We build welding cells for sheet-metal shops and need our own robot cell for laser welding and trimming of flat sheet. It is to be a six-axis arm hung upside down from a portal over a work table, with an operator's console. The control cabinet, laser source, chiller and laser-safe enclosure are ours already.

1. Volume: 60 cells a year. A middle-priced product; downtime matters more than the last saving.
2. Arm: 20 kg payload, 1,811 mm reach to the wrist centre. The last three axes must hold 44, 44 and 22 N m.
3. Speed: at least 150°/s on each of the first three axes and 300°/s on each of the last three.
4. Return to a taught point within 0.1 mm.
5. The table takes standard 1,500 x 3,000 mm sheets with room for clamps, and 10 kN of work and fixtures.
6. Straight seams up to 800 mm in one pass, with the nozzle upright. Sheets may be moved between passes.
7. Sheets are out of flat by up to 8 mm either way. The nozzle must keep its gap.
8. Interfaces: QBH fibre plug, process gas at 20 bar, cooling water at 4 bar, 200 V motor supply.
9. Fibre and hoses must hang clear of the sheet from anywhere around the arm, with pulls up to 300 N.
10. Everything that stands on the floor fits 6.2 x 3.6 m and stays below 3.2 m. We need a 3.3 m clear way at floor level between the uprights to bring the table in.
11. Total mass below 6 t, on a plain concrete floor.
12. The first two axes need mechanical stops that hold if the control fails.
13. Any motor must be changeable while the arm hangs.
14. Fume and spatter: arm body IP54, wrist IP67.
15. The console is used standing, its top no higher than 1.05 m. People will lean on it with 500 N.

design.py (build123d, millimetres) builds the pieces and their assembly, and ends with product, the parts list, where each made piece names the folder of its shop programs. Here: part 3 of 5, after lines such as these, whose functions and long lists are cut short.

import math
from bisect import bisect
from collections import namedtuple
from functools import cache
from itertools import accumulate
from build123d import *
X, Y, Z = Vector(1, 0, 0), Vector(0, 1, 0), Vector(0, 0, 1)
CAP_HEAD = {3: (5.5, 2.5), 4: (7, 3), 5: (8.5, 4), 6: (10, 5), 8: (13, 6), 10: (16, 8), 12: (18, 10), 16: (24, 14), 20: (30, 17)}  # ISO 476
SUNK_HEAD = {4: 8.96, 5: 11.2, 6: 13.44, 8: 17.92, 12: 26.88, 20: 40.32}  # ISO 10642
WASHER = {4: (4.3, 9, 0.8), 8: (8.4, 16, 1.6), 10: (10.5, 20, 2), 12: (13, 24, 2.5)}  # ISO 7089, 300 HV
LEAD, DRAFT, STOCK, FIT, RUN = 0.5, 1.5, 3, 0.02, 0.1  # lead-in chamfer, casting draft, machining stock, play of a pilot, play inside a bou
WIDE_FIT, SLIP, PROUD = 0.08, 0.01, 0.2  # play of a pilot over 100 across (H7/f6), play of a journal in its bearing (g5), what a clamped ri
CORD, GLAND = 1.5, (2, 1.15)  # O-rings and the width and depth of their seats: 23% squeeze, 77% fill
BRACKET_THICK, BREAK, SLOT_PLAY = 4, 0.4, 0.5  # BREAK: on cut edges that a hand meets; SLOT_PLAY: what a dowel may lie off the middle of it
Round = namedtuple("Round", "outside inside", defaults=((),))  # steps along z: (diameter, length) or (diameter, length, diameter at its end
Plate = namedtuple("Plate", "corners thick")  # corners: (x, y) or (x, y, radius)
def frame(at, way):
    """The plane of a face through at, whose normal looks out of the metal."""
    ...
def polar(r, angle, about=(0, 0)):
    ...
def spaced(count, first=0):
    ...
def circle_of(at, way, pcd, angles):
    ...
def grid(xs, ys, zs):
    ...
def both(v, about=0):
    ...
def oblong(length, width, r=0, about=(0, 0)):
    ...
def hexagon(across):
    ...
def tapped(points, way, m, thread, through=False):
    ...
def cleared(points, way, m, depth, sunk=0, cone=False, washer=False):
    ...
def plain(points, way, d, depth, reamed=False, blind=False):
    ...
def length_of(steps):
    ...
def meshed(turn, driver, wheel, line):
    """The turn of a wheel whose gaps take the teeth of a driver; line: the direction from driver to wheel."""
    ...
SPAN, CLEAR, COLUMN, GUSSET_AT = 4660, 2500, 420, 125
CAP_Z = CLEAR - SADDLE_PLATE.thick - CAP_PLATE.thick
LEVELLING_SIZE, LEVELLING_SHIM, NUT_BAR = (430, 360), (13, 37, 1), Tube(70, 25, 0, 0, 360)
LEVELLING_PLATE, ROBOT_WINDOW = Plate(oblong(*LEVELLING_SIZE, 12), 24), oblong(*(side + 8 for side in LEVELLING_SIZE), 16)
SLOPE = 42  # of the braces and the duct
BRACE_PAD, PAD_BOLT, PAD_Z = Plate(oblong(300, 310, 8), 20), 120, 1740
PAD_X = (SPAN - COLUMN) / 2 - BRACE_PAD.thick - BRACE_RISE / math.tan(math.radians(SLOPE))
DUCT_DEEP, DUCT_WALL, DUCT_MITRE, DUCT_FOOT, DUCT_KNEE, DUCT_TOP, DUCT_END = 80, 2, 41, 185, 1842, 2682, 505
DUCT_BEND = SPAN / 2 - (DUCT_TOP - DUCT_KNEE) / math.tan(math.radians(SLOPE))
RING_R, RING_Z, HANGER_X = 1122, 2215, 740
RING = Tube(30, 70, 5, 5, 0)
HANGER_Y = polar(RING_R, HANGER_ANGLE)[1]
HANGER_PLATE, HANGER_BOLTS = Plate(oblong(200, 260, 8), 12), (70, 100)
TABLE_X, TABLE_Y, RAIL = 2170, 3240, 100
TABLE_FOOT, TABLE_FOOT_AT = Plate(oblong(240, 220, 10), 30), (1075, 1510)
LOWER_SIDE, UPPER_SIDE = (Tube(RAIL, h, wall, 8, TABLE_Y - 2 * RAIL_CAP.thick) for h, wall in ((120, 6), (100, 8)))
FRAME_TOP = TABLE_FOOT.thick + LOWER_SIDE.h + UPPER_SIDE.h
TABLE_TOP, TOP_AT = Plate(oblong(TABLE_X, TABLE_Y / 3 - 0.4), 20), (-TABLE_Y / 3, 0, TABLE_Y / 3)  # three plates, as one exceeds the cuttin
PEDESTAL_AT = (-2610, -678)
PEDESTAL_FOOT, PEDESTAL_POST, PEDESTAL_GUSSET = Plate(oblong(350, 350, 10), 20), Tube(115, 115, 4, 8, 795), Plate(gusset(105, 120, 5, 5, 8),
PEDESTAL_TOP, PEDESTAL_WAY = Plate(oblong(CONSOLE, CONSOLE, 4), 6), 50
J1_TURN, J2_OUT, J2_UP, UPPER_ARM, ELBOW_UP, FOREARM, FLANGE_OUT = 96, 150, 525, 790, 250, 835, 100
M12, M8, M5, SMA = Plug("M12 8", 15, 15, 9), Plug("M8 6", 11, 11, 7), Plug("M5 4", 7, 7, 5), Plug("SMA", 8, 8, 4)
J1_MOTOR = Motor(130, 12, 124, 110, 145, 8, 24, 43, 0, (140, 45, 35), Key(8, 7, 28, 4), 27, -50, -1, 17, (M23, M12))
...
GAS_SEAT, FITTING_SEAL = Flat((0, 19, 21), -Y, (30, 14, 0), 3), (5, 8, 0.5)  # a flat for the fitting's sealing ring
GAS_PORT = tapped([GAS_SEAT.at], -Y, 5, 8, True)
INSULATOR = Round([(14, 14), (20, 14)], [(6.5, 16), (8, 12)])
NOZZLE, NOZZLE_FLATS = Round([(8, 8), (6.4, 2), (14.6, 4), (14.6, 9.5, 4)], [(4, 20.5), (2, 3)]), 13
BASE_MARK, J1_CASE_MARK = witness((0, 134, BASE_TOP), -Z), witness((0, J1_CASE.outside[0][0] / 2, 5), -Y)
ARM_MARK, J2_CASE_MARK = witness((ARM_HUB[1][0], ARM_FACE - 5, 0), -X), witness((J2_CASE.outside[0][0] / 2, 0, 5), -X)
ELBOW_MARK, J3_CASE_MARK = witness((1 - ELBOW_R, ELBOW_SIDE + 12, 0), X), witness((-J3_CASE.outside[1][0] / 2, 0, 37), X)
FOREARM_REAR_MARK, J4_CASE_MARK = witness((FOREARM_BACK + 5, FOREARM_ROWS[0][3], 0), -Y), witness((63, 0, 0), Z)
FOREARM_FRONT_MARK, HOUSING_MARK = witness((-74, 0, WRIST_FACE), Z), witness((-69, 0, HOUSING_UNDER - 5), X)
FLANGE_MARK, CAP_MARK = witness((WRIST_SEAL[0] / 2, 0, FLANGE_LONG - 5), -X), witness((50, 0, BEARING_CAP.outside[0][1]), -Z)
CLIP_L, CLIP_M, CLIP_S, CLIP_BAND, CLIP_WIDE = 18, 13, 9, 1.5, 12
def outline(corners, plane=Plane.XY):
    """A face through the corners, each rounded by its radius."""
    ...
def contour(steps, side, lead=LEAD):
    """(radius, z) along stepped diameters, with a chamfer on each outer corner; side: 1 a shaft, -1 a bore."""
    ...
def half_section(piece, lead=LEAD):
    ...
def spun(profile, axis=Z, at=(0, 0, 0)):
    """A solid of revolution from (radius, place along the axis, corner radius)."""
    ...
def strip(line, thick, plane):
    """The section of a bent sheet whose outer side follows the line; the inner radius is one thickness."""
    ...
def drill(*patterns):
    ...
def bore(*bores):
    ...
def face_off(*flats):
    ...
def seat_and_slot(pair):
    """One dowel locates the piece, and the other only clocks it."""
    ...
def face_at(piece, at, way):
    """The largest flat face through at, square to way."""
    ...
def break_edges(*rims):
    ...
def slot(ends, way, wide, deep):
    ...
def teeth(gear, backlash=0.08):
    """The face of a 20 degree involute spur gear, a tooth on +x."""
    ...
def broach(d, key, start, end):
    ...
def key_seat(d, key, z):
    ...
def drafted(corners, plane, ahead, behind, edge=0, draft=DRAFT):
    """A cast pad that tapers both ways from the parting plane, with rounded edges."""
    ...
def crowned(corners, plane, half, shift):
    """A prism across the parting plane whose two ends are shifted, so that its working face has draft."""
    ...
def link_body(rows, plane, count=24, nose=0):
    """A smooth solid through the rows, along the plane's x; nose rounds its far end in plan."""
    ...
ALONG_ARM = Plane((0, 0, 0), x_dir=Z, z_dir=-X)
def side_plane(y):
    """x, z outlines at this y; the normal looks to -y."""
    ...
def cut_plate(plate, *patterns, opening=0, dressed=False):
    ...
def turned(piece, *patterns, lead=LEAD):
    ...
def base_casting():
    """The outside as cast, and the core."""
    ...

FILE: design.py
def make_base():
    skin, cores = base_casting()
    with BuildPart() as base:
        add(skin)
        add(cores, mode=Mode.SUBTRACT)
        face_off(BASE_UNDER, BASE_FACE, BASE_BACK, BASE_EDGE)
        bore(BASE_BORE)
        drill(BASE_HOLES, BASE_JACK_HOLES, BASE_DECK_HOLES, DECK_JACK_HOLES, BASE_STOP_HOLE, BASE_STOP_SCREW, BASE_PANEL_HOLES, BASE_MARK)
        seat_and_slot(BASE_DOWELS)
    return base.part


def make_connector_plate():
    with BuildPart() as panel:
        extrude(outline(PANEL.corners), PANEL.thick)
        for window in PANEL_WINDOWS:
            extrude(outline(window), PANEL.thick, mode=Mode.SUBTRACT)
        drill(PANEL_HOLES, PANEL_TAPS, POWER_TAPS, EARTH_HOLE)
    return panel.part


def make_encoder_board():
    return cut_plate(BOARD, BOARD_HOLES)


def make_cable_bracket():
    with BuildPart() as bracket:
        extrude(strip(BRACKET_LINE, BRACKET_THICK, Plane.XZ), BRACKET_WIDE / 2, both=True)
        drill(BRACKET_FEET, BRACKET_TAP)
    return bracket.part


def make_j1_cable_tube():
    return turned(J1_TUBE, J1_TUBE_HOLES, J1_TUBE_TAPS)


def stop_pin(stop):
    return Round([(stop.d + stop.over, stop.sunk + stop.out)])


def make_j1_stop_pin():
    return turned(stop_pin(J1_STOP), J1_PIN_TAP)


def make_j2_stop_pin():
    return turned(stop_pin(J2_STOP))


def spur_gear(blank, gear, *patterns, key=None):
    with BuildPart() as wheel:
        extrude(teeth(gear), gear.width, dir=Z)
        if blank.outside[1:]:
            revolve(half_section(Round([(blank.outside[1][0], length_of(blank.outside[:2])), *blank.outside[2:]])), Axis.Z)
        add(spun([(0, 0), *contour(blank.inside, -1), (0, length_of(blank.inside))]), mode=Mode.SUBTRACT)
        if key:
            broach(blank.inside[0][0], key, 0, length_of(blank.outside))
        drill(*patterns)
    return wheel.part


def make_j1_centre_wheel():
    return spur_gear(J1_WHEEL_BLANK, J1_WHEEL, J1_WHEEL_HOLES)


def make_j1_pinion():
    return spur_gear(J1_PINION_BLANK, J1_PINION, J1_PINION_SCREW, key=J1_MOTOR.key)


# ================================================================ turret and J2
@cache
def turret_casting():
    fall = 200 * math.tan(math.radians(1.2))
    low, top = TURRET_UNDER - 1, TURRET_TOP + 1
    roofed = lambda a, b: outline([(-200, a), (0, a - fall), (200, a), (200, b), (0, b + fall), (-200, b)], Plane.YZ)
    with BuildPart() as table:
        Cylinder(TURRET_R, 2 * J2_UP)
        extrude(outline(TURRET_STOP_BOSS), J2_UP)
        extrude(roofed(low, TURRET_STEP + 4), 300, both=True, mode=Mode.INTERSECT)
    with BuildPart() as skin:
        extrude(outline(TURRET_DECK), J2_UP)
        extrude(roofed(TURRET_STEP + 2, top), 300, both=True, mode=Mode.INTERSECT)
        add(table.part)
        add(drafted(TURRET_WALL, side_plane(0), STOCK - DRUM_Y[0], STOCK + DRUM_Y[1], 7))
        add(drafted(oblong(50, 60, 10, (DRAIN_AT[0], DRAIN_AT[2] - 26)), side_plane(0), 74, 8, 5))
        add([drafted(oblong(*TURRET_PAD[:2], 5, (pad.X, pad.Z)), side_plane(pad.Y + TURRET_PAD[2]), TURRET_PAD[2], 0, 2) for pad in TURRET_PAD_HOLES.points])
        extrude(outline(TURRET_POCKET, side_plane(-18)), 80, taper=-2, mode=Mode.SUBTRACT)
    j1_core = spun([(0, 268), (78, 271), (82, 343, 6), (27, 343, 3), (26, 400), (0, 401)])
    j2_core = spun([(0, -125), (86, -125), (89, -47, 6), (49, -47, 3), (51, -12, 3), (79, -12, 4), (80, 0), (78, 45), (0, 45)], Y, (J2_OUT, 0, J2_UP))
    return skin.part, [j1_core, j2_core]


def make_turret():
    skin, cores = turret_casting()
    with BuildPart() as turret:
        add(skin)
        add(cores, mode=Mode.SUBTRACT)
        face_off(TURRET_FACE, TURRET_SEAT, DRUM_FACE, DRUM_BACK, DRAIN_FACE)
        bore(J1_CHAMBER, J1_MOTOR_BORE, J2_BORE, J2_MOTOR_BORE)
        drill(TURRET_CASE_HOLES, TURRET_EYE_HOLES, TURRET_STOP_HOLE, TURRET_STOP_SCREW, TURRET_PIN_WAY, J1_MOTOR_HOLES, TURRET_BRACKET_HOLES, J1_GREASE_HOLES)
        drill(DRUM_CASE_HOLES, DRUM_STOP_HOLES, J2_MOTOR_HOLES, DRUM_COVER_HOLES, DRAIN_HOLE, DRAIN_WAY, TURRET_PAD_HOLES)
    return turret.part


def cover_section(wall, z):
    (back, front, high, corner), inset = COVER_SHAPE, wall + COVER_TAPER * z / COVER_LONG
    back, front, high, corner = back + inset, front - inset, high - inset, corner - 0.6 * inset
    half = [(front, high - corner), (front - corner, high), (back + corner, high), (back, high - corner)]
    return outline([(x, y, 24 - inset) for x, y in half] + [(x, -y, 24 - inset) for x, y in half[::-1]], Plane.XY.offset(z))


def cover_body(wall):
    with BuildPart() as body:
        loft([cover_section(wall, z) for z in (0, COVER_LONG - wall)], ruled=True)
        fillet(body.edges().group_by(Axis.Z)[-1], 12 - wall)
    return body.part


def make_motor_cover():
    with BuildPart() as cover:
        add(cover_body(0))
        back, front, high, _ = COVER_SHAPE
        extrude(outline(oblong(front - back + 2 * COVER_LIP, 2 * (high + COVER_LIP), 7, ((front + back) / 2, 0))), COVER_LUG)
        fillet(face_at(cover, Z * COVER_LUG, Z).inner_wires()[0].edges(), COVER_WALL / 2)
        add(cover_body(COVER_WALL), mode=Mode.SUBTRACT)
        fillet(face_at(cover, (0, 0, 0), Z).inner_wires()[0].edges(), 1.5 * COVER_WALL)
        extrude(outline(COVER_NOTCH, Plane.YZ.offset(back)), 2 * COVER_WALL, both=True, mode=Mode.SUBTRACT)
        add([drafted(vent, Plane.XY.offset(COVER_LONG - COVER_WALL - 1), COVER_WALL + 2, 0, draft=3) for vent in COVER_VENTS], mode=Mode.SUBTRACT)
        drill(COVER_HOLES)
    return cover.part


def guide_tube(long):
    with BuildPart() as tube:
        with BuildSketch():
            Circle(GUIDE_TUBE[0] / 2)
            Circle(GUIDE_TUBE[0] / 2 - GUIDE_TUBE[1], mode=Mode.SUBTRACT)
        extrude(amount=long)
    return tube.part


def make_j2_cable_tube():
    return guide_tube(J2_TUBE_LONG)


def make_j3_cable_tube():
    return guide_tube(J3_TUBE_LONG)


def make_tube_flange():
    return turned(GUIDE_FLANGE, GUIDE_HOLES)

# ================================================================ upper arm
@cache
def upper_arm_casting():
    stop = ARM_STOP_HOLE.points[0]
    with BuildPart() as skin:
        add(link_body(ARM_ROWS, ALONG_ARM, 36))
        add(spun(ARM_HUB, Y))
        add(spun(ARM_DISC, Y, (0, 0, UPPER_ARM)))
        add(crowned(oblong(20, 3 * UPPER_ARM, 0, (ARM_FACE + 15, 0)), Plane.YZ, 120, -Y), mode=Mode.SUBTRACT)
        add(drafted(oblong(36, ARM_PAD[0] + 4, 5, (ARM_PAD_Y + 14, ARM_PAD_Z)), Plane.YZ, ARM_PAD[1] / 2 + 1, ARM_PAD[1] / 2 + 1, 3))
        add(drafted(oblong(J2_STOP.sunk + 14, 50, 8, (ARM_FACE - J2_STOP.sunk / 2 - 3, stop.Z - 3)), Plane.YZ, 10, 20 - stop.X, 4))
        add(drafted(ARM_TONGUE[0], Plane.YZ, ARM_TONGUE[1], ARM_TONGUE[1]))
        for spot in ARM_SPOT_HOLES.points:
            crest = spot.Y - abs(spot.X) * math.tan(math.radians(DRAFT))
            add(drafted(oblong(14, ARM_SPOT, 4, (crest + 7, spot.Z)), Plane.YZ, max(spot.X + ARM_SPOT / 2, 4), max(ARM_SPOT / 2 - spot.X, 4), 2))
        add(spun([(0, -18), (ARM_BOSS_D / 2 + 1, -18), (ARM_BOSS_D / 2, 0, 3), (0, 0)], X, ARM_BOSS))
    with BuildPart() as recess:
        extrude(outline(RECESS[:3] + [(0, 74)] + RECESS[3:], side_plane(RECESS_FLOOR + 5)), 120)
        add(spun([(0, RECESS_FLOOR), (120, RECESS_FLOOR - 4), (120, -280), (0, -284)], Y), mode=Mode.INTERSECT)
        for place, d, high in RECESS_BOSSES:
            add(spun([(0, RECESS_FLOOR + 1), (d / 2 + 1, RECESS_FLOOR + 1), (d / 2, RECESS_FLOOR - high, 4), (0, RECESS_FLOOR - high)], Y, place), mode=Mode.SUBTRACT)
        slot([Vector(place) + Y * (RECESS_FLOOR + 1) for place, *_ in RECESS_BOSSES], -Y, RECESS_RIB, RECESS_RIB + 1)
    with BuildPart() as windows:
        extrude([outline(oblong(2 * ARM_WINDOW_R, long, ARM_WINDOW_R, (0, z)), side_plane(ARM_PAD_Y)) for z, long in ARM_WINDOWS], 35, both=True)
        add(crowned(oblong(70, ARM_PAD[0], 0, (ARM_PAD_Y, ARM_PAD_Z)), Plane.YZ, ARM_PAD[1] / 2, Y), mode=Mode.INTERSECT)
    with BuildPart() as core:
        add(link_body(ARM_ROOM, ALONG_ARM))
        add(spun([(0, 0), (22, 0), (20, J2_STOP.sunk + 14, 8), (0, J2_STOP.sunk + 14)], -Y, stop), mode=Mode.SUBTRACT)
        add(drafted(CABLE_WAY, Plane.YZ, 17, 17))
        add(windows.part)
        add(drafted(ARM_POCKET, Plane.YZ, 34, 34, ARM_POCKET_R))
        add(spun([(0, -90), (24, -91), (26, -165), (0, -165)], Y, (0, 0, UPPER_ARM - 8)))
    return skin.part, [core.part, recess.part]


def make_upper_arm():
    skin, cores = upper_arm_casting()
    with BuildPart() as arm:
        add(skin)
        add(cores, mode=Mode.SUBTRACT)
        face_off(ARM_HUB_FACE, ARM_DISC_FACE, ARM_PAD_FACE)
        hub, disc, pad = (face_at(arm, f.at, f.way) for f in (ARM_HUB_FACE, ARM_DISC_FACE, ARM_PAD_FACE))
        break_edges(hub.outer_wire(), disc.outer_wire(), *pad.edges().sort_by(SortBy.LENGTH, reverse=True))
        bore(ARM_HUB_BORE, ARM_DISC_BORE, *ARM_CLIP_SEATS)
        drill(ARM_HUB_HOLES, ARM_DISC_HOLES, ARM_PAD_HOLES, ARM_STOP_HOLE, ARM_DRAINS, ARM_CLIP_HOLES, ARM_MARK, *ARM_USER_HOLES)
    return arm.part


def make_arm_cover():
    return cut_plate(ARM_COVER, ARM_COVER_HOLES, dressed=True)


def make_arm_gasket():
    with BuildPart() as gasket:
        extrude(outline(ARM_COVER.corners) - outline(ARM_GASKET_WINDOW), GASKET.thick, dir=Z)
        drill(ARM_COVER_HOLES)
    return gasket.part


# ================================================================ elbow and J4
def barrel(rows, back, front):
    """An eight-sided body about J4, drafted from the elbow's parting."""
    lean = lambda y: abs(y - ELBOW_PARTING) * math.tan(math.radians(DRAFT))
    return Solid.make_loft([outline(oblong(front - back - 2 * lean(y), 2 * half, 8, ((front + back) / 2, ELBOW_UP)), side_plane(y)).outer_wire() for y, half in rows], True)


@cache
def elbow_casting():
    parting, back, front = side_plane(ELBOW_PARTING), ELBOW_BACK - 6, ELBOW_FRONT + 5.2
    with BuildPart() as skin:
        add(drafted(ELBOW_PLATE, parting, ELBOW_PARTING - ELBOW_SIDE - 2, J3_MOTOR_Y + STOCK - ELBOW_PARTING, 6))
        add([drafted(oblong(wide, 50, 8, (x, ELBOW_LUG_Z - 25)), parting, 38, 6, 3) for x, wide in ELBOW_LUGS])
        add(spun([(0, ELBOW_SIDE - STOCK), (80, ELBOW_SIDE - STOCK), (81, ELBOW_SIDE + 10), (0, ELBOW_SIDE + 10)], Y))
        for pocket in ELBOW_POCKETS:
            extrude(outline(pocket, side_plane(-58)), 30, taper=-4, mode=Mode.SUBTRACT)
        add(barrel(BARREL, back, front))
        add(barrel(CHEEK, CHEEK_BACK, ELBOW_BACK + 20))
        for (z0, z1, y), more in ((ELBOW_SHELF, 2), (ELBOW_NECK, -2)):
            add(drafted(oblong(front - back + more, z1 - z0, 10, ((front + back) / 2, (z0 + z1) / 2)), parting, 8, y - ELBOW_PARTING, 4))
        extrude(outline(NECK_ROOM, side_plane(-22)), -160, taper=-DRAFT, mode=Mode.SUBTRACT)
    j4_core = spun([(0, 137), (57, 137, 6), (59, front + 20), (0, front + 20)], X, (0, 0, ELBOW_UP))
    j3_core = spun([(0, -120), (68, -120), (70, -65, 5), (35, -65, 3), (36.5, ELBOW_PARTING), (34, 0), (0, 0)], Y)
    return skin.part, [j3_core, drafted(CHEEK_ROOM, parting, 46, 60, 6), j4_core]


def make_elbow():
    skin, cores = elbow_casting()
    with BuildPart() as elbow:
        add(skin)
        add(cores, mode=Mode.SUBTRACT)
        face_off(ELBOW_SIDE_FACE, ELBOW_MOTOR_FACE, ELBOW_FRONT_FACE, ELBOW_BACK_FACE)
        bore(J3_BORE, J3_MOTOR_BORE, J4_CHAMBER, J4_MOTOR_BORE)
        drill(ELBOW_CARRIER_HOLES, J3_MOTOR_HOLES, ELBOW_CASE_HOLES, J4_MOTOR_HOLES, J4_GREASE_HOLES, ELBOW_CLIP_HOLE, ELBOW_BOX_HOLES)
        drill(ELBOW_BRACKET_HOLES, ELBOW_USER_HOLES, ELBOW_LUG_HOLES, ELBOW_MARK)
    return elbow.part


def make_equipment_bracket():
    (y0, y1), (z0, z1), front = ELBOW_BOX_Y, ELBOW_BOX_Z, ELBOW_FRONT + BRACKET_THICK
    back, gap = front - ELBOW_BOX_DEEP, ELBOW_BOX_GAP
    with BuildPart() as bracket:
        extrude(strip([(back, y0), (front, y0), (front, y1), (back, y1)], BRACKET_THICK, Plane.XY.offset(z0 + gap)), z1 - z0 - gap)
        extrude(outline(oblong(3 * ELBOW_BOX_DEEP, 2 * gap, 0, (front, y0)), Plane.XY.offset(ELBOW_BOX_SIDE)), z1 - z0, mode=Mode.SUBTRACT)
        extrude(strip([(back, z0), (front, z0), (front, z0 + 2 * gap)], BRACKET_THICK, side_plane(y1 - gap)), y1 - y0 - 2 * gap)
        left, right, floor = ELBOW_BOX_NOTCH
        extrude(outline([(left, floor), (right, floor), (right, z1), (left, z1)], Plane.YZ.offset(ELBOW_FRONT)), BRACKET_THICK, mode=Mode.SUBTRACT)
        drill(cleared([p + X * BRACKET_THICK for p in ELBOW_BOX_HOLES.points], -X, 5, BRACKET_THICK))
    return bracket.part


def make_j4_centre_wheel():
    return spur_gear(J4_WHEEL_BLANK, J4_WHEEL, J4_WHEEL_HOLES)


def make_motor_pinion():
    return spur_gear(MOTOR_PINION_BLANK, MOTOR_PINION, MOTOR_PINION_SCREW, key=SMALL_MOTOR.key)


def make_j4_cable_tube():
    return turned(J4_TUBE)


# ================================================================ forearm and wrist
@cache
def forearm_skin():
    """Forearm and cover as one body."""
    with BuildPart() as skin:
        add(link_body(FOREARM_ROWS, Plane.XZ, 40, FOREARM_NOSE))
        for s in (-1, 1):
            facet = [(s * y, z) for y, z in FOREARM_FACET]
            add(Solid.make_loft([outline(facet, Plane.YZ.offset(x)).outer_wire().moved(Pos(0, s * out, -out)) for x, out in ((-612, 8), (-570, 0), (-150, 0))], True), mode=Mode.SUBTRACT)
        add(crowned(SCOOP, Plane.XZ, 90, Vector(-1, 0, 0.8)), mode=Mode.SUBTRACT)
    return skin.part


@cache
def forearm_casting():
    with BuildPart() as skin:
        add(forearm_skin())
        add(crowned([(COVER_END + 5, SEAM + 4), (120, SEAM + 4), (120, 160), (COVER_END + 5, 160)], Plane.XZ, 90, Vector(-1, 0, -1)), mode=Mode.SUBTRACT)
        add([drafted(LABEL_PAD, side_plane(s * (LABEL_Y - 5)), 5, 5, draft=LABEL_DRAFT) for s in (-1, 1)])
        add(spun([(0, FOREARM_BACK - 6), (54, FOREARM_BACK - 3.5), (54, FOREARM_BACK), (0, FOREARM_BACK)], X))
    with BuildPart() as core:
        extrude(outline(PASSAGE + [(-y, *rest) for y, *rest in PASSAGE[-2:0:-1]], Plane.YZ.offset(-500)), 360)
        extrude(outline([(-150, 0), (-153, 60), (-100, 60), (-100, -60), (-153, -60)]), 60, both=True, mode=Mode.SUBTRACT)
        add(link_body(REAR_ROOM, Plane.XZ, 12))
        add(drafted(MOTOR_ROOM, Plane.XZ, ROOM_WIDE / 2, ROOM_WIDE / 2))
        mouth, floor = FOREARM_MOUTH[0] / 2, FOREARM_BACK + FOREARM_MOUTH[1]
        add(spun([(0, -666), (mouth, -665), (mouth, floor, 2), (24.5, floor), (24.5, -590), (0, -590)], X))
    j5_core = spun([(0, 28), (37, 30), (37, 125), (0, 127)])
    return skin.part, [core.part, j5_core]


def bulkhead_seat():
    """What the bull-nosed mill takes out of forearm and cover."""
    with BuildPart() as seat:
        extrude(outline(oblong(*BULKHEAD_SEAT, (BULKHEAD_X, 0)), Plane.XY.offset(FOREARM_FLOOR)), BULKHEAD_TOP + BULKHEAD_GAP - FOREARM_FLOOR)
        ends = seat.edges().group_by(Axis.Z)
        fillet(ends[0] + ends[-1], BULKHEAD_R)
    return seat.part


def make_forearm():
    skin, cores = forearm_casting()
    with BuildPart() as forearm:
        add(skin)
        add(cores, mode=Mode.SUBTRACT)
        face_off(FOREARM_SEAM_FACE, FOREARM_REAR_FACE, FOREARM_FLOOR_FACE, FOREARM_LEDGE_FACE, FOREARM_WRIST_FACE, GEAR_ROOM_FLOOR)
        bore(J5_BORE)
        add(bulkhead_seat(), mode=Mode.SUBTRACT)
        drill(FOREARM_DOWELS, LEDGE_DOWELS, FLOOR_DOWELS)
        drill(FOREARM_REAR_HOLES, FOREARM_COVER_TAPS, RETAINER_TAPS, BLOCK_TAPS, *FLOOR_TAPS, FOREARM_CLIP_HOLE, *FOREARM_PORTS, FOREARM_REAR_MARK, FOREARM_FRONT_MARK)
    return forearm.part


@cache
def forearm_cover_casting():
    with BuildPart() as skin:
        add(forearm_skin())
        extrude(outline([(COVER_END - 4, SEAM - 2), (120, SEAM - 2), (120, 160), (COVER_END - 1, 160)], Plane.XZ), 100, both=True, mode=Mode.INTERSECT)
    boss = SCALLOP / 2 + SCALLOP_WALL
    with BuildPart() as core:
        add(link_body(COVER_ROOM, Plane.XZ, 36, 64))
        add([spun([(0, -10), (boss - 0.3, -10), (boss + 0.7, 40), (0, 40)], Z, p) for p in COVER_PATTERN], mode=Mode.SUBTRACT)
        add(drafted(oblong(11, 150, 3, (BULKHEAD_X, 0)), Plane.XY.offset(BULKHEAD_TOP + 22), 0, 24), mode=Mode.SUBTRACT)
    return skin.part, [core.part]


def make_forearm_cover():
    skin, cores = forearm_cover_casting()
    with BuildPart() as cover:
        add(skin)
        add(cores, mode=Mode.SUBTRACT)
        face_off(COVER_FACE, COVER_END_FACE)
        break_edges(face_at(cover, COVER_FACE.at, Z).outer_wire())
        add(bulkhead_seat(), mode=Mode.SUBTRACT)
        extrude([outline(oblong(24, SCALLOP, SCALLOP / 2, (12 - SCALLOP / 2, 0)), Plane(p, out, Z)) for p, out in SCALLOPS], 30, mode=Mode.SUBTRACT)
        drill(FOREARM_COVER_HOLES)
        split(bisect_by=Plane(COVER_KEEL.at), keep=Keep.BOTTOM)
    return cover.part


def make_forearm_gasket():
    with BuildPart() as gasket:
        extrude(outline(GASKET.corners) - outline(GASKET_WINDOW), GASKET.thick, dir=Z)
        drill(GASKET_HOLES)
    return gasket.part


def make_bulkhead_seal():
    with BuildPart() as seal:
        extrude(outline(BULKHEAD_SEAL) - outline(BULKHEAD_ROOT), BULKHEAD_CORD, dir=Z)
    return seal.part


def make_pinion_block():
    with BuildPart() as block:
        extrude(outline(BLOCK, Plane.YZ.offset(BLOCK_X[0])), BLOCK_X[1] - BLOCK_X[0])
        bore(*BLOCK_BORES)
        drill(BLOCK_WAYS, BLOCK_HOLES)
        seat_and_slot(BLOCK_DOWELS)
    return block.part


def make_motor_plate():
    with BuildPart() as plate:
        extrude(outline(BULKHEAD, Plane.YZ.offset(MOTOR_PLATE_X[0])), MOTOR_PLATE_X[1] - MOTOR_PLATE_X[0])
        middle = Plane.YZ.offset(BULKHEAD_X)
        extrude(outline(BULKHEAD_SEAL, middle) - outline(BULKHEAD_ROOT, middle), BULKHEAD_GROOVE[0] / 2, both=True, mode=Mode.SUBTRACT)
        extrude([outline(foot, Plane.YZ.offset(MOTOR_PLATE_X[0])) for foot in PLATE_FEET], -PLATE_FOOT[0])
        bore(*MOTOR_PLATE_BORES)
        drill(MOTOR_PLATE_HOLES, MOTOR_PLATE_TAPS)
        seat_and_slot(MOTOR_PLATE_DOWELS)
    return plate.part


def make_gear_block():
    with BuildPart() as block:
        extrude(outline(STAND, Plane.YZ.offset(GEAR_BLOCK_X[0])), GEAR_BLOCK_X[1] - GEAR_BLOCK_X[0])
        bore(*GEAR_BLOCK_BORES)
        drill(GEAR_BLOCK_HOLES, GEAR_BLOCK_TAPS, GEAR_BLOCK_PORT)
        seat_and_slot(GEAR_BLOCK_DOWELS)
    return block.part


def make_gear_bush():
    return turned(GEAR_BUSH)


def make_j5_wheel():
    return spur_gear(J5_WHEEL_BLANK, J5_WHEEL, key=PINION_KEY)


def make_j6_wheel():
    return spur_gear(J6_WHEEL_BLANK, SPUR_WHEEL, key=PINION_KEY)


def make_spur_wheel():
    return spur_gear(SPUR_BLANK, SPUR_WHEEL, key=SPUR_KEY)


def make_pinion_spacer():
    return turned(PINION_SPACER, lead=0)


def make_j5_spacer():
    return turned(J5_SPACER, lead=0)


def make_j6_ring_spacer():
    return turned(J6_RING_SPACER, J6_SPACER_HOLES, lead=0)


def make_cross_spacer():
    return turned(CROSS_SPACER, lead=0)


def make_drive_shaft():
    with BuildPart() as shaft:
        revolve(half_section(DRIVE_SHAFT), Axis.Z)
        for z in (SHAFT_KEY_AT, SHAFT_LONG - SHAFT_KEY_AT):
            key_seat(SHAFT_BEARING[0], SPUR_KEY, z)
        drill(*SHAFT_TAPS)
    return shaft.part


def make_bearing_retainer():
    return turned(RETAINER, RETAINER_HOLES, lead=0)


@cache
def wrist_housing_casting():
    with BuildPart() as skin:
        add(spun(HOUSING_FOOT))
        add(crowned(oblong(160, 20, 0, (0, HOUSING_UNDER + 15)), Plane.XZ, 80, -Z), mode=Mode.SUBTRACT)
        add(spun(HOUSING_RING, X))
        add(crowned(oblong(20, 160, 0, (HOUSING_FRONT + 14, 0)), Plane.XZ, 80, -X), mode=Mode.SUBTRACT)
        add(drafted(HOUSING_WEB, Plane.XZ, 42, 42))
    with BuildPart() as core:
        add(spun([(0, -76), (25, -75), (25, 38, 3), (44, 38, 4), (44, 115), (0, 117)], X))
    return skin.part, [core.part]


def make_wrist_housing():
    skin, cores = wrist_housing_casting()
    with BuildPart() as housing:
        add(skin)
        add(cores, mode=Mode.SUBTRACT)
        face_off(HOUSING_FRONT_FACE, HOUSING_UNDER_FACE)
        bore(J6_BORE, HUB_BORE)
        drill(HOUSING_HUB_TAPS, HOUSING_CAP_TAPS, *HOUSING_PORTS, HOUSING_MARK)
    return housing.part


def make_wrist_hub():
    return turned(WRIST_HUB, HUB_HOLES, HUB_TAPS)


def make_cross_shaft():
    (d, shoulder), (radius, deep, long) = CROSS_SHAFT.outside[0], CROSS_RELIEF
    profile = contour(CROSS_SHAFT.outside, 1)
    corner = profile.index((d / 2, shoulder))
    profile[corner:corner + 1] = [(d / 2, shoulder - long), (d / 2 - deep, shoulder - long / 2), (d / 2 - deep, shoulder, radius)]
    with BuildPart() as shaft:
        add(spun([(0, 0), *profile, (0, length_of(CROSS_SHAFT.outside))]))
        extrude(outline(hexagon(2 * CROSS_FLATS)) - outline(hexagon(CROSS_FLATS + CROSS_TIGHT)), HUB_Z - CROSS_Z + LEAD, dir=Z, mode=Mode.SUBTRACT)
        drill(CROSS_TAPS, CROSS_END_TAP)
    return shaft.part

def make_tool_flange():
    return turned(FLANGE, FLANGE_HOLES, FLANGE_TAPS, FLANGE_DOWEL, FLANGE_DRIVE_DOWELS, FLANGE_MARK)


def make_bearing_cap():
    return turned(BEARING_CAP, CAP_SCREWS, CAP_MARK)


# ================================================================ tool
def make_tool_adapter():
    with BuildPart() as adapter:
        revolve(half_section(ADAPTER), Axis.Z)
        drill(ADAPTER_HOLES, ADAPTER_TAPS, SLIP_ROOM, SLIP_TAPS)
        slot(*ADAPTER_SLOT)
        seat_and_slot(STEM_DOWELS)
        with Locations(Z * SLIP_ROOM.depth):  # the drill's point
            Cone(SLIP_ROOM.d / 2, 0, 0.3 * SLIP_ROOM.d, align=(Align.CENTER, Align.CENTER, Align.MIN), mode=Mode.SUBTRACT)
    return adapter.part


def make_lead_guide():
    ends, wide, deep = GUIDE_SLOT
    with BuildPart() as guide:
        revolve(half_section(LEAD_GUIDE, 2 * LEAD), Axis.Z)
        slot(ends, Z, wide, deep)
    return guide.part


def slab_outline(wide, zs, r=0):
    return oblong(wide, zs[1] - zs[0], r, (0, sum(zs) / 2))


def slab(xs, wide, zs, r=0):
    """A block on the tool's middle plane, its corners rounded as seen along x."""
    extrude(outline(slab_outline(wide, zs, r), Plane.YZ.offset(xs[0])), xs[1] - xs[0])


def make_tool_plate():
    with BuildPart() as plate:
        slab(TOOL_PLATE_X, TOOL_WIDE, TOOL_PLATE_Z)
        bore(TOOL_PLATE_BORE)
        drill(TOOL_PLATE_HOLES, TOOL_PLATE_TAPS, PLATE_DOWELS, SLIDE_DOWELS)
    return plate.part


def make_head_plate():
    with BuildPart() as plate:
        slab((CARRIAGE_X, HEAD_BACK), TOOL_WIDE, CARRIAGE_Z)
        drill(HEAD_PLATE_HOLES, HEAD_BOLTS, CARRIAGE_DOWELS, HEAD_DOWELS)
    return plate.part


def make_head_body():
    with BuildPart() as head:
        slab(both(HEAD_SIDE / 2, HEAD_X), HEAD_SIDE, HEAD_Z)
        bore(*HEAD_BORES)
        drill(*(plain([b.at], b.way, BARREL_THREAD[0], HEAD_THREAD_DEEP) for b in HEAD_BORES))
        drill(HEAD_WAY, HEAD_TAPS, SENSOR_TAPS, *CENTRING_TAPS, *WATER_PORTS)
        seat_and_slot(HEAD_DOWELS._replace(way=X))
        slot(FOCUS_SLOT, Y, FOCUS_TAP.m + RUN, HEAD_SIDE / 2)
        for tick in FOCUS_TICKS:
            slot(tick, Y, *TICK)
    return head.part


def make_collimator_barrel():
    return turned(COLLIMATOR)


def make_centring_cell():
    return turned(CENTRING_CELL, lead=CELL_LEAD)


def make_focus_cell():
    return turned(FOCUS_CELL, FOCUS_TAP)


def make_focus_barrel():
    with BuildPart() as tube:
        revolve(half_section(FOCUS_BARREL), Axis.Z)
        face_off(*DRAWER_WAYS)
    return tube.part


def make_window_drawer():
    with BuildPart() as drawer:
        extrude(outline(DRAWER, Plane.YZ), DRAWER_X[1], both=True)
        chamfer(drawer.edges().group_by(Axis.X)[0], LEAD)
        bore(DRAWER_BORE)
        drill(DRAWER_TAP)
        face_off(DRAWER_SEAT)
    return drawer.part


def make_nozzle_cone():
    with BuildPart() as cone:
        revolve(half_section(NOZZLE_CONE), Axis.Z)
        face_off(GAS_SEAT)
        drill(GAS_PORT)
    return cone.part


def make_nozzle():
    with BuildPart() as nozzle:
        revolve(half_section(NOZZLE, 0), Axis.Z)
        extrude(outline(hexagon(NOZZLE_FLATS)), length_of(NOZZLE.outside), mode=Mode.INTERSECT)
    return nozzle.part


# ================================================================ bought parts
def hex_socket(z, across, deep):
    extrude(outline(hexagon(across), Plane.XY.offset(z)), -deep, mode=Mode.SUBTRACT)


@cache
def make_screw(standard, m, long):
    head, key = SUNK_HEAD[m] if standard == "ISO10642" else CAP_HEAD[m][0], CAP_HEAD[m][1]
    top = {"ISO4762": [(m / 2, 0), (head / 2, 0), (head / 2, 0.9 * m), (head / 2 - 0.1 * m, m)], "ISO7380": [(m / 2, 0), (0.95 * m, 0), (0.95 * m, 0.12 * m), (0.45 * m, 0.55 * m)],
           "ISO10642": [(m / 2, (m - head) / 2), (head / 2, 0)], "ISO4026": [(m / 2, 0)]}[standard]
    with BuildPart() as screw:
        add(spun([(0, -long), (0.4 * m, -long), (m / 2, 0.1 * m - long), *top, (0, top[-1][1])]))
        hex_socket(top[-1][1], key if standard == "ISO4762" else m / 2 if standard == "ISO4026" else 0.6 * m, 0.4 * m)
    return screw.part


def make_washer_screw(m, long):
    _, outside, thick = WASHER[m]
    with BuildPart() as screw:
        add(make_screw("ISO4762", m, long))
        Cylinder(outside / 2, thick, align=(Align.CENTER, Align.CENTER, Align.MAX))
    return screw.part


def make_nut(m, across, high):
    with BuildPart() as nut:
        extrude(outline(hexagon(across)), high)
        drill(plain([Z * high], -Z, m, high))
    return nut.part


def make_ring(inside, outside, wide):
    """A washer, dowel, lens or bearing ring."""
    return turned(Round([(outside, wide)], [(inside, wide)] if inside else ()), lead=0)


def make_bearing_rings(inside, outside, wide, split=0.32, gap=0.5):
    race = inside + split * (outside - inside)
    return make_ring(inside, race, wide), make_ring(race + gap, outside, wide)


def make_tapered_rings():
    (inside, outside, _), (cone, cup) = CROSS_BEARING, CROSS_RINGS
    return turned(Round([((inside + outside) / 2, cone)], [(inside, cone)])), make_ring((inside + outside) / 2 + RUN, outside, cup)


def make_lip_seal(shaft, outside, wide):
    """Its open side, which faces the grease, is +z."""
    r0, r1 = shaft / 2, outside / 2
    with BuildPart() as seal:
        add(spun([(r1, 0), (r1, wide), (r1 - 1.5, wide), (r1 - 1.5, 1.5), (r0 + 2, 1.5), (r0 + 1.5, wide - 1), (r0, wide - 1), (r0, wide - 2), (r0 + 0.8, 0)]))
    return seal.part


def make_key(key):
    return cut_plate(Plate(oblong(key.length, key.width, key.width / 2), key.height))


def make_o_ring(inside):
    with BuildPart() as ring:
        Torus((inside + CORD) / 2, CORD / 2)
    return ring.part


def make_hex_fitting(m, thread, across, high, top=(), inside=()):
    """A hexagon on a threaded stud: spacer, grease nipple, plug or hose fitting."""
    with BuildPart() as fitting:
        extrude(outline(hexagon(across)), high)
        add(spun([(0, -thread), (m / 2, -thread), (m / 2, high), *top, (0, top[-1][1] if top else high)]))
        drill(*inside)
    return fitting.part


def clip_eye(bundle):
    return Vector(bundle / 2 + CLIP_BAND + 5, 0, bundle / 2 + CLIP_BAND)


def make_clip(bundle):
    """Rubber-lined P-clip, DIN 3016: its screw on z, the bundle along y."""
    eye = clip_eye(bundle)
    with BuildPart() as clip:
        extrude(outline([(-5, 0), (eye.X, 0), (eye.X, 2), (-5, 2)], Plane.XZ), CLIP_WIDE / 2, both=True)
        with Locations(eye):
            Cylinder(eye.Z - 0.1, CLIP_WIDE, rotation=(90, 0, 0))
            Cylinder(bundle / 2, CLIP_WIDE, rotation=(90, 0, 0), mode=Mode.SUBTRACT)
        drill(cleared([(0, 0, 2)], -Z, 4, 2))
    return clip.part


def fitting_holes(fitting):
    return cleared([p + Z * FITTING_FLANGE for p in fitting.screws], -Z, fitting.m, FITTING_FLANGE)


def make_panel_fitting(fitting, mouth):
    with BuildPart() as part:
        extrude(outline(oblong(*fitting.flange, 3)), FITTING_FLANGE)
        extrude(outline(oblong(*fitting.body), Plane.XY.offset(-fitting.back)), fitting.back + fitting.out)
        extrude(outline(oblong(fitting.body[0] - 5, fitting.body[1] - 5, fitting.body[2] - 2.5), Plane.XY.offset(fitting.out)), -mouth, mode=Mode.SUBTRACT)
        drill(fitting_holes(fitting))
    return part.part


def motor_section(m, z, inset=0):
    flat, corner = m.flats / 2 - inset, (m.pcd - CAP_HEAD[m.m][0]) / 2 - 1 - inset
    edge = corner * math.sqrt(2) - flat
    return outline([(*tuple(Vector(flat, s * edge).rotate(Axis.Z, a))[:2], 3) for a in spaced(4) for s in (-1, 1)], Plane.XY.offset(z))


def motor_holes(m):
    return cleared(circle_of((0, 0, -m.flange), Z, m.pcd, spaced(4, 45)), Z, m.m, m.flange)


def motor_sockets(m):
    """The mouths of the power and the encoder socket."""
    return [Vector(m.flats / 2 + m.plugs[0].h / 2 + 1.5, s * m.apart, m.boss) for s in (1, -1)]


def socket(plug, mouth, way):
    """The hollow that takes a plug; a round one has its contact insert in the middle."""
    room = outline(oblong(plug.h, plug.w)) if plug.w != plug.h else Face(Wire.make_circle(plug.w / 2), [Wire.make_circle(0.3 * plug.w)])
    extrude(frame(mouth, way) * room, plug.depth, dir=way, mode=Mode.SUBTRACT)


def make_stator(m):
    long, journal = m.lengths[0], m.shaft + 4
    with BuildPart() as stator:
        extrude(outline(oblong(m.side, m.side)), -m.flange)
        Cylinder(m.pcd / 2 + 1.2 * m.m, 2 * m.flange, mode=Mode.INTERSECT)
        extrude(motor_section(m, 0), -long)
        add(spun([(0, 0), (m.pilot / 2 - FIT / 2, 0), (m.pilot / 2 - FIT / 2, MOTOR_SPIGOT), (0, MOTOR_SPIGOT)]))
        for mouth, plug in zip(motor_sockets(m), m.plugs):
            face = Plane(mouth, x_dir=X, z_dir=Z * m.mouth)
            extrude(outline(oblong(m.plugs[0].h + 8, max(p.w for p in m.plugs) + 3, 1, (-2.5, 0)), face), -BOSS_LONG)
        for mouth, plug in zip(motor_sockets(m), m.plugs):
            socket(plug, mouth, Z * -m.mouth)
        r0, r1 = (journal + RUN) / 2, 0.29 * m.side + 0.5
        add(spun([(0, 5), (r0, 5), (r0, -12), (r1, -12), (r1, 10 - long), (r0, 10 - long), (r0, -long), (0, -long)]), mode=Mode.SUBTRACT)
        drill(motor_holes(m))
    return stator.part


def make_rotor(m):
    (long, brake, _), r0, r1, bore_r = m.lengths, m.shaft / 2 + 2, 0.29 * m.side, m.hollow / 2
    with BuildPart() as rotor:
        add(spun([(bore_r, m.reach), (m.shaft / 2 - LEAD, m.reach), (m.shaft / 2, m.reach - LEAD), (m.shaft / 2, 4), (r0, 4), (r0, -12 - RUN), (r1, -12 - RUN),
                  (r1, 10 + RUN - long), (r0, 10 + RUN - long), (r0, -long - 8), (0.36 * m.side, -long - 8), (0.36 * m.side, -long - 12), (r0, -long - 12),
                  (r0, -long - brake - 8), (bore_r, -long - brake - 8)]))
        key_seat(m.shaft, m.key, m.key_at)
    return rotor.part


def make_brake(m, *patterns):
    (long, brake, _), r0, r1 = m.lengths, m.shaft / 2 + 3, 0.36 * m.side + 1
    with BuildPart() as part:
        extrude(motor_section(m, -long), -brake)
        add(spun([(0, -long), (r0, -long), (r0, -long - 7.8), (r1, -long - 7.8), (r1, -long - 12.2), (r0, -long - 12.2), (r0, -long - brake), (0, -long - brake)]), mode=Mode.SUBTRACT)
        drill(*patterns)
    return part.part


def encoder_taps(m):
    return tapped(circle_of((0, 0, -sum(m.lengths)), Z, GUIDE_PCD, spaced(3, 60)), Z, 4, 6.5)


def make_encoder(m):
    start = -m.lengths[0] - m.lengths[1]
    with BuildPart() as part:
        add(spun([(0, start), (0.42 * m.side, start), (0.4 * m.side, -sum(m.lengths), 4), (0, -sum(m.lengths))]))
        drill(plain([(0, 0, start)], -Z, m.shaft + 5, 8.5))
        if m.hollow:
            drill(plain([(0, 0, start)], -Z, GUIDE_WAY, m.lengths[2]), encoder_taps(m))
    return part.part


def make_keyed_input(piece, m):
    with BuildPart() as shaft:
        revolve(half_section(piece), Axis.Z)
        broach(m.shaft, m.key, piece.inside[0][1], length_of(piece.inside))
    return shaft.part


def make_j4_carrier():
    with BuildPart() as carrier:
        revolve(half_section(J4_CARRIER), Axis.Z)
        drill(J4_CARRIER_HOLES)
        seat_and_slot(J4_CARRIER_DOWELS)
    return carrier.part


def along_pinion(r):
    """The x at which a hypoid pinion crosses this radius of its ring."""
    return -math.sqrt(r * r - HYPOID_OFFSET ** 2)


def tooth_gap(h, play=0):
    """The 20 degree gap between two hypoid teeth: along the pinion, and above the pitch line."""
    half = lambda up: math.pi * h.module / 4 + play + up * math.tan(math.radians(20))
    return [(s * half(up), up) for s in (1, -1) for up in (-DEDENDUM, ADDENDUM + 0.2)[::s]]


def make_hypoid_ring(profile, holes, h, pitch_plane):
    """Each gap follows the pinion's thread as the two turn together."""
    near, middle, far = (along_pinion(r) for r in (h.outer + 2, (h.inner + h.outer) / 2, h.inner - 2))
    sections = [Wire.make_polygon([(x + u, HYPOID_OFFSET, up) for u, up in tooth_gap(h, FLANK_PLAY)]).rotate(Axis.Z, math.degrees(2 * (x - middle) / (h.module * h.teeth)))
                for x in (near + (far - near) * k / 4 for k in range(5))]
    gap = pitch_plane * Solid.make_loft(sections)
    with BuildPart() as ring:
        add(spun(profile))
        with PolarLocations(0, h.teeth):
            add(gap, mode=Mode.SUBTRACT)
        drill(holes)
    return ring.part


def make_hypoid_pinion(h):
    """z = 0 at its tail, its ring toward +x; one left-handed thread. The journal's shoulder bears 140 MPa at the peak."""
    tail, lead, tip = BLOCK_X[0] - SPUR_LONG - PINION_TAIL, math.pi * h.module, 2 * (HYPOID_R + ADDENDUM)
    journal, collar = BLOCK_X[1] + PINION_SHIM[2] - tail, 2
    middle, far = along_pinion((h.inner + h.outer) / 2) - tail, round(along_pinion(h.inner)) - tail
    start = journal + collar + lead / 2
    mouth = Rot(0, 0, 180 + 360 * (middle - start) / lead) * Pos(0, 0, start)
    groove = mouth * Solid.sweep(outline([(HYPOID_R + up, u) for u, up in tooth_gap(h)], Plane.XZ), Edge.make_helix(lead, lead, HYPOID_R, lefthand=True), is_frenet=True)
    with BuildPart() as pinion:
        revolve(half_section(Round([(PINION_BEARING[0] - SLIP, journal), (17, collar), (tip, far - journal - collar)])), Axis.Z)
        for k in range(math.ceil((far - start) / lead + 0.5)):
            add(Pos(0, 0, k * lead) * groove, mode=Mode.SUBTRACT)
        key_seat(PINION_BEARING[0], PINION_KEY, PINION_TAIL + SPUR_LONG / 2)
    return pinion.part


def mitre_point(cone, lift):
    """(radius, z) at this distance from the apex; lift: modules above the pitch cone."""
    out = lift * MITRE.module * cone / MITRE_CONE
    return (cone + out) / math.sqrt(2), (cone - out) / math.sqrt(2)


MITRE_TOE, MITRE_HEEL = mitre_point(MITRE_CONE - MITRE.width - 0.3, -1.25), mitre_point(MITRE_CONE + 0.3, -1.25)


def mitre_teeth():
    pitch = MITRE_CONE / MITRE.module  # the back cone's radius, in modules
    unrolled = lambda r: math.tan(a := math.acos(pitch * math.cos(math.radians(20)) / r)) - a
    half = (math.pi - MITRE_BACKLASH / MITRE.module) / 4
    flank = [(h, (pitch + h) * (half / pitch + unrolled(pitch) - unrolled(pitch + h))) for h in (-1.5, -0.7, 0, 0.5, 1)]  # height and half thickness of the involute
    ends = [Wire.make_polygon([(mitre_point(c, h)[0], s * t * MITRE.module * c / MITRE_CONE, mitre_point(c, h)[1]) for s in (1, -1) for h, t in flank[::s]]) for c in (MITRE_CONE - MITRE.width, MITRE_CONE)]
    with PolarLocations(0, MITRE.teeth):
        add(Solid.make_loft(ends, True))


def make_mitre_pinion():
    with BuildPart() as gear:
        add(spun([(0, CROSS_Z - 0.5), (35, CROSS_Z - 0.5), MITRE_TOE, MITRE_HEEL, (42, HUB_Z - 1), (MITRE_SHIMS[0][1] / 2, HUB_Z - 1), (MITRE_SHIMS[0][1] / 2, HUB_Z - MITRE_SHIMS[0][2]), (0, HUB_Z - MITRE_SHIMS[0][2])]))
        mitre_teeth()
        extrude(outline(hexagon(CROSS_FLATS)), HUB_Z, mode=Mode.SUBTRACT)
    return gear.part


def make_mitre_wheel():
    r0, r1, r2, shoulder = WRIST_BORE / 2, REAR_SEAL[0] / 2, ROLLER_RING[0] / 2, MITRE_FACE - MITRE_SHIMS[1][2]
    with BuildPart() as gear:
        add(spun([(r0, 27), (r1 - LEAD, 27), (r1, 28), (r1, MITRE_TOE[1]), MITRE_TOE, MITRE_HEEL, (40, 50), (40, shoulder), (r2, shoulder), (r2, MITRE_FACE + 4), (r0, MITRE_FACE + 4)]))
        mitre_teeth()
        drill(MITRE_TAPS)
        seat_and_slot(MITRE_DOWELS)
    return gear.part


def slide_rail(play):
    return [(SLIDE_X - 1, -9 - play), (SLIDE_X + 8 + play, -13 - play), (SLIDE_X + 8 + play, 13 + play), (SLIDE_X - 1, 9 + play)]


def make_slide():
    x, (side, long) = (TOOL_PLATE_X[1] + SLIDE_X) / 2 + 1, SLIDE_MOTOR
    with BuildPart() as slide:
        slab((TOOL_PLATE_X[1], TOOL_PLATE_X[1] + 5), TOOL_WIDE, TOOL_PLATE_Z, 3)
        slab((TOOL_PLATE_X[1], SLIDE_X), SLIDE_WIDE, SLIDE_Z)
        extrude(outline(slide_rail(0), Plane.XY.offset(SLIDE_Z[0])), SLIDE_Z[1] - SLIDE_Z[0])
        for end in ((SLIDE_Z[0], CARRIAGE_Z[0] - STROKE), (CARRIAGE_Z[1] + STROKE, SLIDE_Z[1])):
            slab((SLIDE_X, SLIDE_X + 12), SLIDE_WIDE, end)
        extrude(outline(oblong(32, 32, 4, (x, 0)), Plane.XY.offset(SLIDE_Z[0])), -42)
        extrude(outline(oblong(side, side, 5, (x, 0)), Plane.XY.offset(SLIDE_Z[0] - 42)), -long)
        extrude(outline(oblong(12, 20, 2, (x - side / 2 - 4, 0)), Plane.XY.offset(SLIDE_Z[0] - 42 - long)), 18)
        drill(SLIDE_HOLES)
        seat_and_slot(SLIDE_DOWELS._replace(way=X))
        socket(M8, SLIDE_SOCKET, X)
    return slide.part


def make_carriage():
    with BuildPart() as carriage:
        slab((SLIDE_X + RUN, CARRIAGE_X), TOOL_WIDE, CARRIAGE_Z, 2)
        extrude(outline(slide_rail(RUN / 2)), 60, both=True, mode=Mode.SUBTRACT)
        drill(CARRIAGE_TAPS)
        seat_and_slot(CARRIAGE_DOWELS._replace(way=-X))
        socket(M5, SENSOR_SOCKET, Z)
    return carriage.part


def make_slip_ring_case():
    (drum, long), (neck, _), _ = SLIP_CORE.outside
    with BuildPart() as case:
        revolve(half_section(SLIP_CASE), Axis.Z)
        drill(plain([Z * (SLIP_BACK - RUN)], Z, drum + RUN, long + 2 * RUN), plain([Z * SLIP_BACK], Z, neck + RUN, length_of(SLIP_CASE.outside)), SLIP_HOLES)
    return case.part


def make_slip_ring_core():
    d, long, z = SLIP_PIN
    with BuildPart() as core:
        revolve(half_section(SLIP_CORE), Axis.Z)
        with Locations(grid(both(long / 2 - d), [0], [z])):
            Cylinder(d / 2, 2 * d, rotation=(0, 90, 0))
        socket(M8, Z * length_of(SLIP_CORE.outside), -Z)
    return core.part


def make_ceramic_ring():
    d, shoulder = INSULATOR.outside[0]
    with BuildPart() as ring:
        revolve(half_section(INSULATOR), Axis.Z)
        add(spun(oblong(*GLAND, 0, ((d + GLAND[0]) / 2, shoulder + GLAND[1] / 2))), mode=Mode.SUBTRACT)
    return ring.part


def make_hose_fitting():
    return make_hex_fitting(5, 5, 10, 6, [(5, 6), (5, 18)], [plain([Z * 18], -Z, 2.5, 23)])


def make_gap_sensor():
    x, (deep, wide, high) = HEAD_X + HEAD_SIDE / 2, SENSOR_BOX
    with BuildPart() as box:
        slab((x, x + deep), wide, both(high / 2, SENSOR_Z), 3)
        drill(SENSOR_HOLES)
        socket(SMA, NOZZLE_SOCKET, -Z)
    return box.part


# ================================================================ places
def at(origin, z=Z, x=None):
    return Location(Plane(origin, x_dir=x, z_dir=z) if x else frame(origin, -z))


def upright(plate, origin, out, up):
    return at(origin, out.cross(up), out) * Pos(0, 0, -plate.thick / 2)


def along_x(x, yz, turn=0, way=1):
    return at((x, *yz), X * way, Vector(0, *polar(1, turn)))


def in_gland(seat):
    return at(Vector(seat.at) + seat.way * (GLAND[1] / 2), -seat.way)


def heads(holes, *places, lift=0):
    """Where the screws of these holes bear."""
    return [place * at(p + holes.way * (holes.sunk - lift), -holes.way) for place in places for p in holes.points]


COLUMNS = [Rot(0, 0, a) * Pos(SPAN / 2, 0, 0) for a in (0, 180)]
CAPS = [c * Pos(0, 0, CAP_Z) for c in COLUMNS]
UP_SLOPE, OFF_SLOPE = (-X).rotate(Axis.Y, SLOPE), Z.rotate(Axis.Y, SLOPE)
PADS = [c * p for c in COLUMNS for p in (at((-COLUMN / 2, 0, PAD_Z), -X, Z), at((PAD_X - SPAN / 2, 0, CLEAR), -Z))]
DUCT_Y = -COLUMN / 2 - DUCT_DEEP
RISER, DUCT_ALONG = Pos(SPAN / 2, DUCT_Y, DUCT_FOOT), at((DUCT_BEND, DUCT_Y, DUCT_TOP), -X, Z)
SLANT = at((SPAN / 2, DUCT_Y, DUCT_KNEE), UP_SLOPE, OFF_SLOPE)
HANGERS = [Pos(x, 0, CLEAR - HANGER_PLATE.thick) for x in both(HANGER_X)]
POSTS = grid(both(HANGER_X), both(HANGER_Y), [0])
TABS = [at(p + Z * (RING_Z + RING.h), Z, p) for p in POSTS]
RAIL_X, RAIL_Z = both((TABLE_X - RAIL) / 2), (TABLE_FOOT.thick + LOWER_SIDE.h / 2, FRAME_TOP - UPPER_SIDE.h / 2)
TOPS = [Pos(0, y, FRAME_TOP) for y in TOP_AT]
PEDESTAL = Pos(*PEDESTAL_AT, PEDESTAL_FOOT.thick)
DESK = PEDESTAL * Pos(0, 0, PEDESTAL_POST.length)
HOOD = DESK * Pos(0, 0, PEDESTAL_TOP.thick)

ROBOT_SEAT = Pos(0, 0, CLEAR - LEVELLING_SHIM[2] - LEVELLING_PLATE.thick)
BASE = at(ROBOT_SEAT.position, -Z)
TURRET = BASE * Rot(0, 0, J1_TURN)
SHOULDER = TURRET * Pos(J2_OUT, 0, J2_UP)
ELBOW = SHOULDER * Pos(0, 0, UPPER_ARM)
WRIST = ELBOW * Pos(FOREARM, 0, ELBOW_UP)
PANEL_AT = BASE * at((BOX_BACK, 0, WINDOW_Z), -X, -Y)
BOARD_PLACE = PANEL_AT * at((*BOARD_AT, -BOARD_LIFT), -Z)
POWER_AT, SIGNAL_AT, BATTERY_AT = (PANEL_AT * Pos(*f.at, PANEL.thick) for f in (POWER_SOCKET, SIGNAL_SOCKET, BATTERY_BOX))
BRACKETS = [BASE * at((0, 0, J1_TUBE_Z), -Z), TURRET * Pos(0, 0, TURRET_TOP) * Rot(0, 0, TURRET_BRACKET_ANGLE), ELBOW * at((ELBOW_BACK, 0, ELBOW_BRACKET_Z), -X, Z)]

J1_KEY_SIDE = Vector(*polar(1, meshed(0, J1_WHEEL, J1_PINION, J1_MOTOR_ANGLE)))
J1_STATOR, J1_ROTOR = (TURRET * at(J1_MOTOR_AT, -Z, x) for x in (Vector(*polar(1, J1_MOTOR_ANGLE - 90)), J1_KEY_SIDE))
J1_PINION_PLACE = J1_ROTOR * at((0, 0, J1_MOTOR.reach), -Z)
J1_CASE_PLACE = TURRET * Pos(0, 0, BASE_TOP + 2)
J2_STATOR, J3_STATOR = SHOULDER * at(Y * J2_MOTOR_Y, -Y, -X), ELBOW * at(Y * J3_MOTOR_Y, -Y, Z)
GUIDES = [s * at((0, 0, GUIDE_PILOT - sum(m.lengths)), -Z) for s, m in ((J2_STATOR, J2_MOTOR), (J3_STATOR, J3_MOTOR))]
GUIDE_TUBES = [SHOULDER * at(Y * (ARM_SEAT + 1), Y), ELBOW * at(Y * (J3_CARRIER_Y + 1), Y)]  # their ends in the carriers
BUSHES = [t * mouth * Pos(0, 0, -GUIDE_BUSH.outside[0][1]) for t, long in zip(GUIDE_TUBES, (J2_TUBE_LONG, J3_TUBE_LONG)) for mouth in (at(Z * long), at((0, 0, 0), -Z))]
GROMMET_PLACE = BUSHES.pop(2)  # the J3 tube's rear mouth
J2_CASE_PLACE = SHOULDER * at(Y * (DRUM_Y[0] - J2_CASE.outside[0][1]), Y)
J4_CASE_PLACE, J4_CARRIER_PLACE, J4_WHEEL_PLACE = (ELBOW * along_x(J4_OUT + x, (0, ELBOW_UP), 0, -1) for x in (-5, 4, -62))
J5_PINION_TURN, J6_PINION_TURN = 270, 90  # toward their rings
SMALL_STATORS = [ELBOW * along_x(ELBOW_BACK, J4_MOTOR_AT[1:], -90), WRIST * along_x(MOTOR_PLATE_X[0], J5_MOTOR_AT, 90), WRIST * along_x(GEAR_BLOCK_X[0], J6_MOTOR_AT)]

SMALL_ROTORS = [s * Rot(0, 0, turn) for s, turn in zip(SMALL_STATORS, (90 + meshed(0, J4_WHEEL, MOTOR_PINION, 0), meshed(J5_PINION_TURN, J5_WHEEL, MOTOR_PINION, J5_TRAIN) - 90, meshed(0, SPUR_WHEEL, MOTOR_PINION, 0)))]
SMALL_PINIONS = [*(r * at((0, 0, SMALL_MOTOR.reach), -Z) for r in SMALL_ROTORS[:2]), SMALL_ROTORS[2] * Pos(0, 0, SMALL_MOTOR.reach - length_of(MOTOR_PINION_BLANK.outside))]
SPURS = [WRIST * along_x(BLOCK_X[0] - SPUR_LONG, J5_PINION_AT, J5_PINION_TURN), WRIST * along_x(BLOCK_X[0] - SPUR_LONG, J6_PINION_AT, J6_PINION_TURN),
         WRIST * along_x(MOTOR_PLATE_X[1] + SPUR_LONG, SHAFT_AT, 0, -1), WRIST * along_x(MOTOR_PLATE_X[1] + SPUR_LONG - SHAFT_LONG - 1, SHAFT_AT)]
PINION_BEARINGS = [WRIST * along_x(x + k * PINION_BEARING[2], yz) for yz, rows in zip((J5_PINION_AT, J6_PINION_AT), PINION_ROWS) for x in (BLOCK_X[0], BLOCK_X[1] - rows * PINION_BEARING[2]) for k in range(rows)]
SHAFT_BEARINGS = [s * Pos(0, 0, SPUR_LONG) for s in SPURS[2:]]
ROLLER_RINGS = [WRIST * Pos(0, 0, LEDGE - ROLLER_RING[2]), WRIST * at(X * MITRE_FACE, X)]
CROSS_BEARINGS = [WRIST * Pos(0, 0, HUB_Z), WRIST * at(Z * (HUB_Z + 2 * CROSS_RINGS[0] + CONES_APART), -Z)]  # the cones' back faces
FLANGE_PLACE, CAP_PLACE, ADAPTER_PLACE = (WRIST * at(X * x, X) for x in (FLANGE_OUT - FLANGE_LONG, HOUSING_FRONT, FLANGE_OUT - ADAPTER.outside[0][1]))
SLIP_CASE_PLACE = ADAPTER_PLACE * at(Z * SLIP_CASE.outside[0][1], -Z)
SLIP_RING_PLACE = SLIP_CASE_PLACE * Pos(0, 0, SLIP_BACK)
COLLIMATOR_PLACE, FOCUS_PLACE = (WRIST * at(Vector(b.at) + b.way * length_of(SPIGOT), -b.way) for b in HEAD_BORES)
CONE_PLACE = FOCUS_PLACE * Pos(0, 0, FOCUS_BARREL.inside[0][1])
CENTRING_PLACE, CELL_PLACE = WRIST * at((HEAD_X, 0, CENTRING_Z), -Z), WRIST * Pos(HEAD_X, 0, FOCUS_Z - FOCUS_TAP.points[0].Z)
LENSES = [p * Pos(0, 0, cell.inside[0][1]) for p, cell in ((CENTRING_PLACE, CENTRING_CELL), (CELL_PLACE, FOCUS_CELL))]
WINDOW_PLACE, FOCUS_CLAMP = FOCUS_PLACE * Pos(0, 0, DRAWER_Z[0] + DRAWER_BORE.steps[0][1]), WRIST * at((HEAD_X, -HEAD_SIDE / 2, FOCUS_Z), -Y)
OPTICS_RINGS = [p * Pos(0, 0, z + GLAND[1] / 2) for p, z in zip([*LENSES, WINDOW_PLACE, CONE_PLACE], (LENS[1], LENS[1], WINDOW_GLASS[1], 0))]
HOSE_PORTS = [*heads(GAS_PORT, CONE_PLACE), *(p for h in WATER_PORTS for p in heads(h, WRIST))]
INSULATOR_PLACE = CONE_PLACE * Pos(0, 0, length_of(NOZZLE_CONE.outside) - INSULATOR.outside[0][1])
NOZZLE_PLACE = INSULATOR_PLACE * Pos(0, 0, length_of(INSULATOR.outside) - length_of(NOZZLE.outside[:2]))
J1_PINS = [place * at(h.points[0] + h.way * J1_STOP.sunk, -h.way, out) for place, h, out in ((BASE, BASE_STOP_HOLE, X), (TURRET, TURRET_STOP_HOLE, -X))]
J2_PINS = [*heads(DRUM_STOP_HOLES, TURRET, lift=-J2_STOP.sunk), *heads(ARM_STOP_HOLE, SHOULDER, lift=-J2_STOP.sunk)]
GREASE_PORTS = [*heads(J1_GREASE_HOLES, TURRET), *heads(J4_GREASE_HOLES, ELBOW)]
FLUSH_PORTS = [*heads(J1_OUTLET, J1_CASE_PLACE, lift=-0.5), *(p for h in (GEAR_BLOCK_PORT, *FOREARM_PORTS, *HOUSING_PORTS) for p in heads(h, WRIST, lift=-1))]
J2_CLIP_TAP = tapped([(J2_MOTOR.flats / 2, -clip_eye(CLIP_M).X, J2_CLIP_Z)], -X, 4, 8)
LARGE_CLIPS = [b * at(BRACKET_TAP.points[0], -X, Y) for b in BRACKETS[:2]]
MIDDLE_CLIPS = [J2_STATOR * at(J2_CLIP_TAP.points[0], X, Y), *(SHOULDER * at(p, -Y, X) for p in ARM_CLIP_HOLES.points[:2]), ELBOW * at(ELBOW_CLIP_HOLE.points[0], -X, -Z)]
BOND_AT = SHOULDER * at(ARM_CLIP_HOLES.points[2], -Y, Z)
CLIP_POSTS = [BRACKETS[2] * at(BRACKET_TAP.points[0], -X, Y), WRIST * at(FOREARM_CLIP_HOLE.points[0], Z, -Y)]
SMALL_CLIPS = [post * Pos(0, 0, CLIP_POST) for post in CLIP_POSTS]

# ================================================================ the parts list, filled in as the copies are placed
ORANGE, YELLOW, BLACK, GREY = "#ee7d26 paint", "#e2c52a paint", "#161616 paint", "grey anodised aluminium"
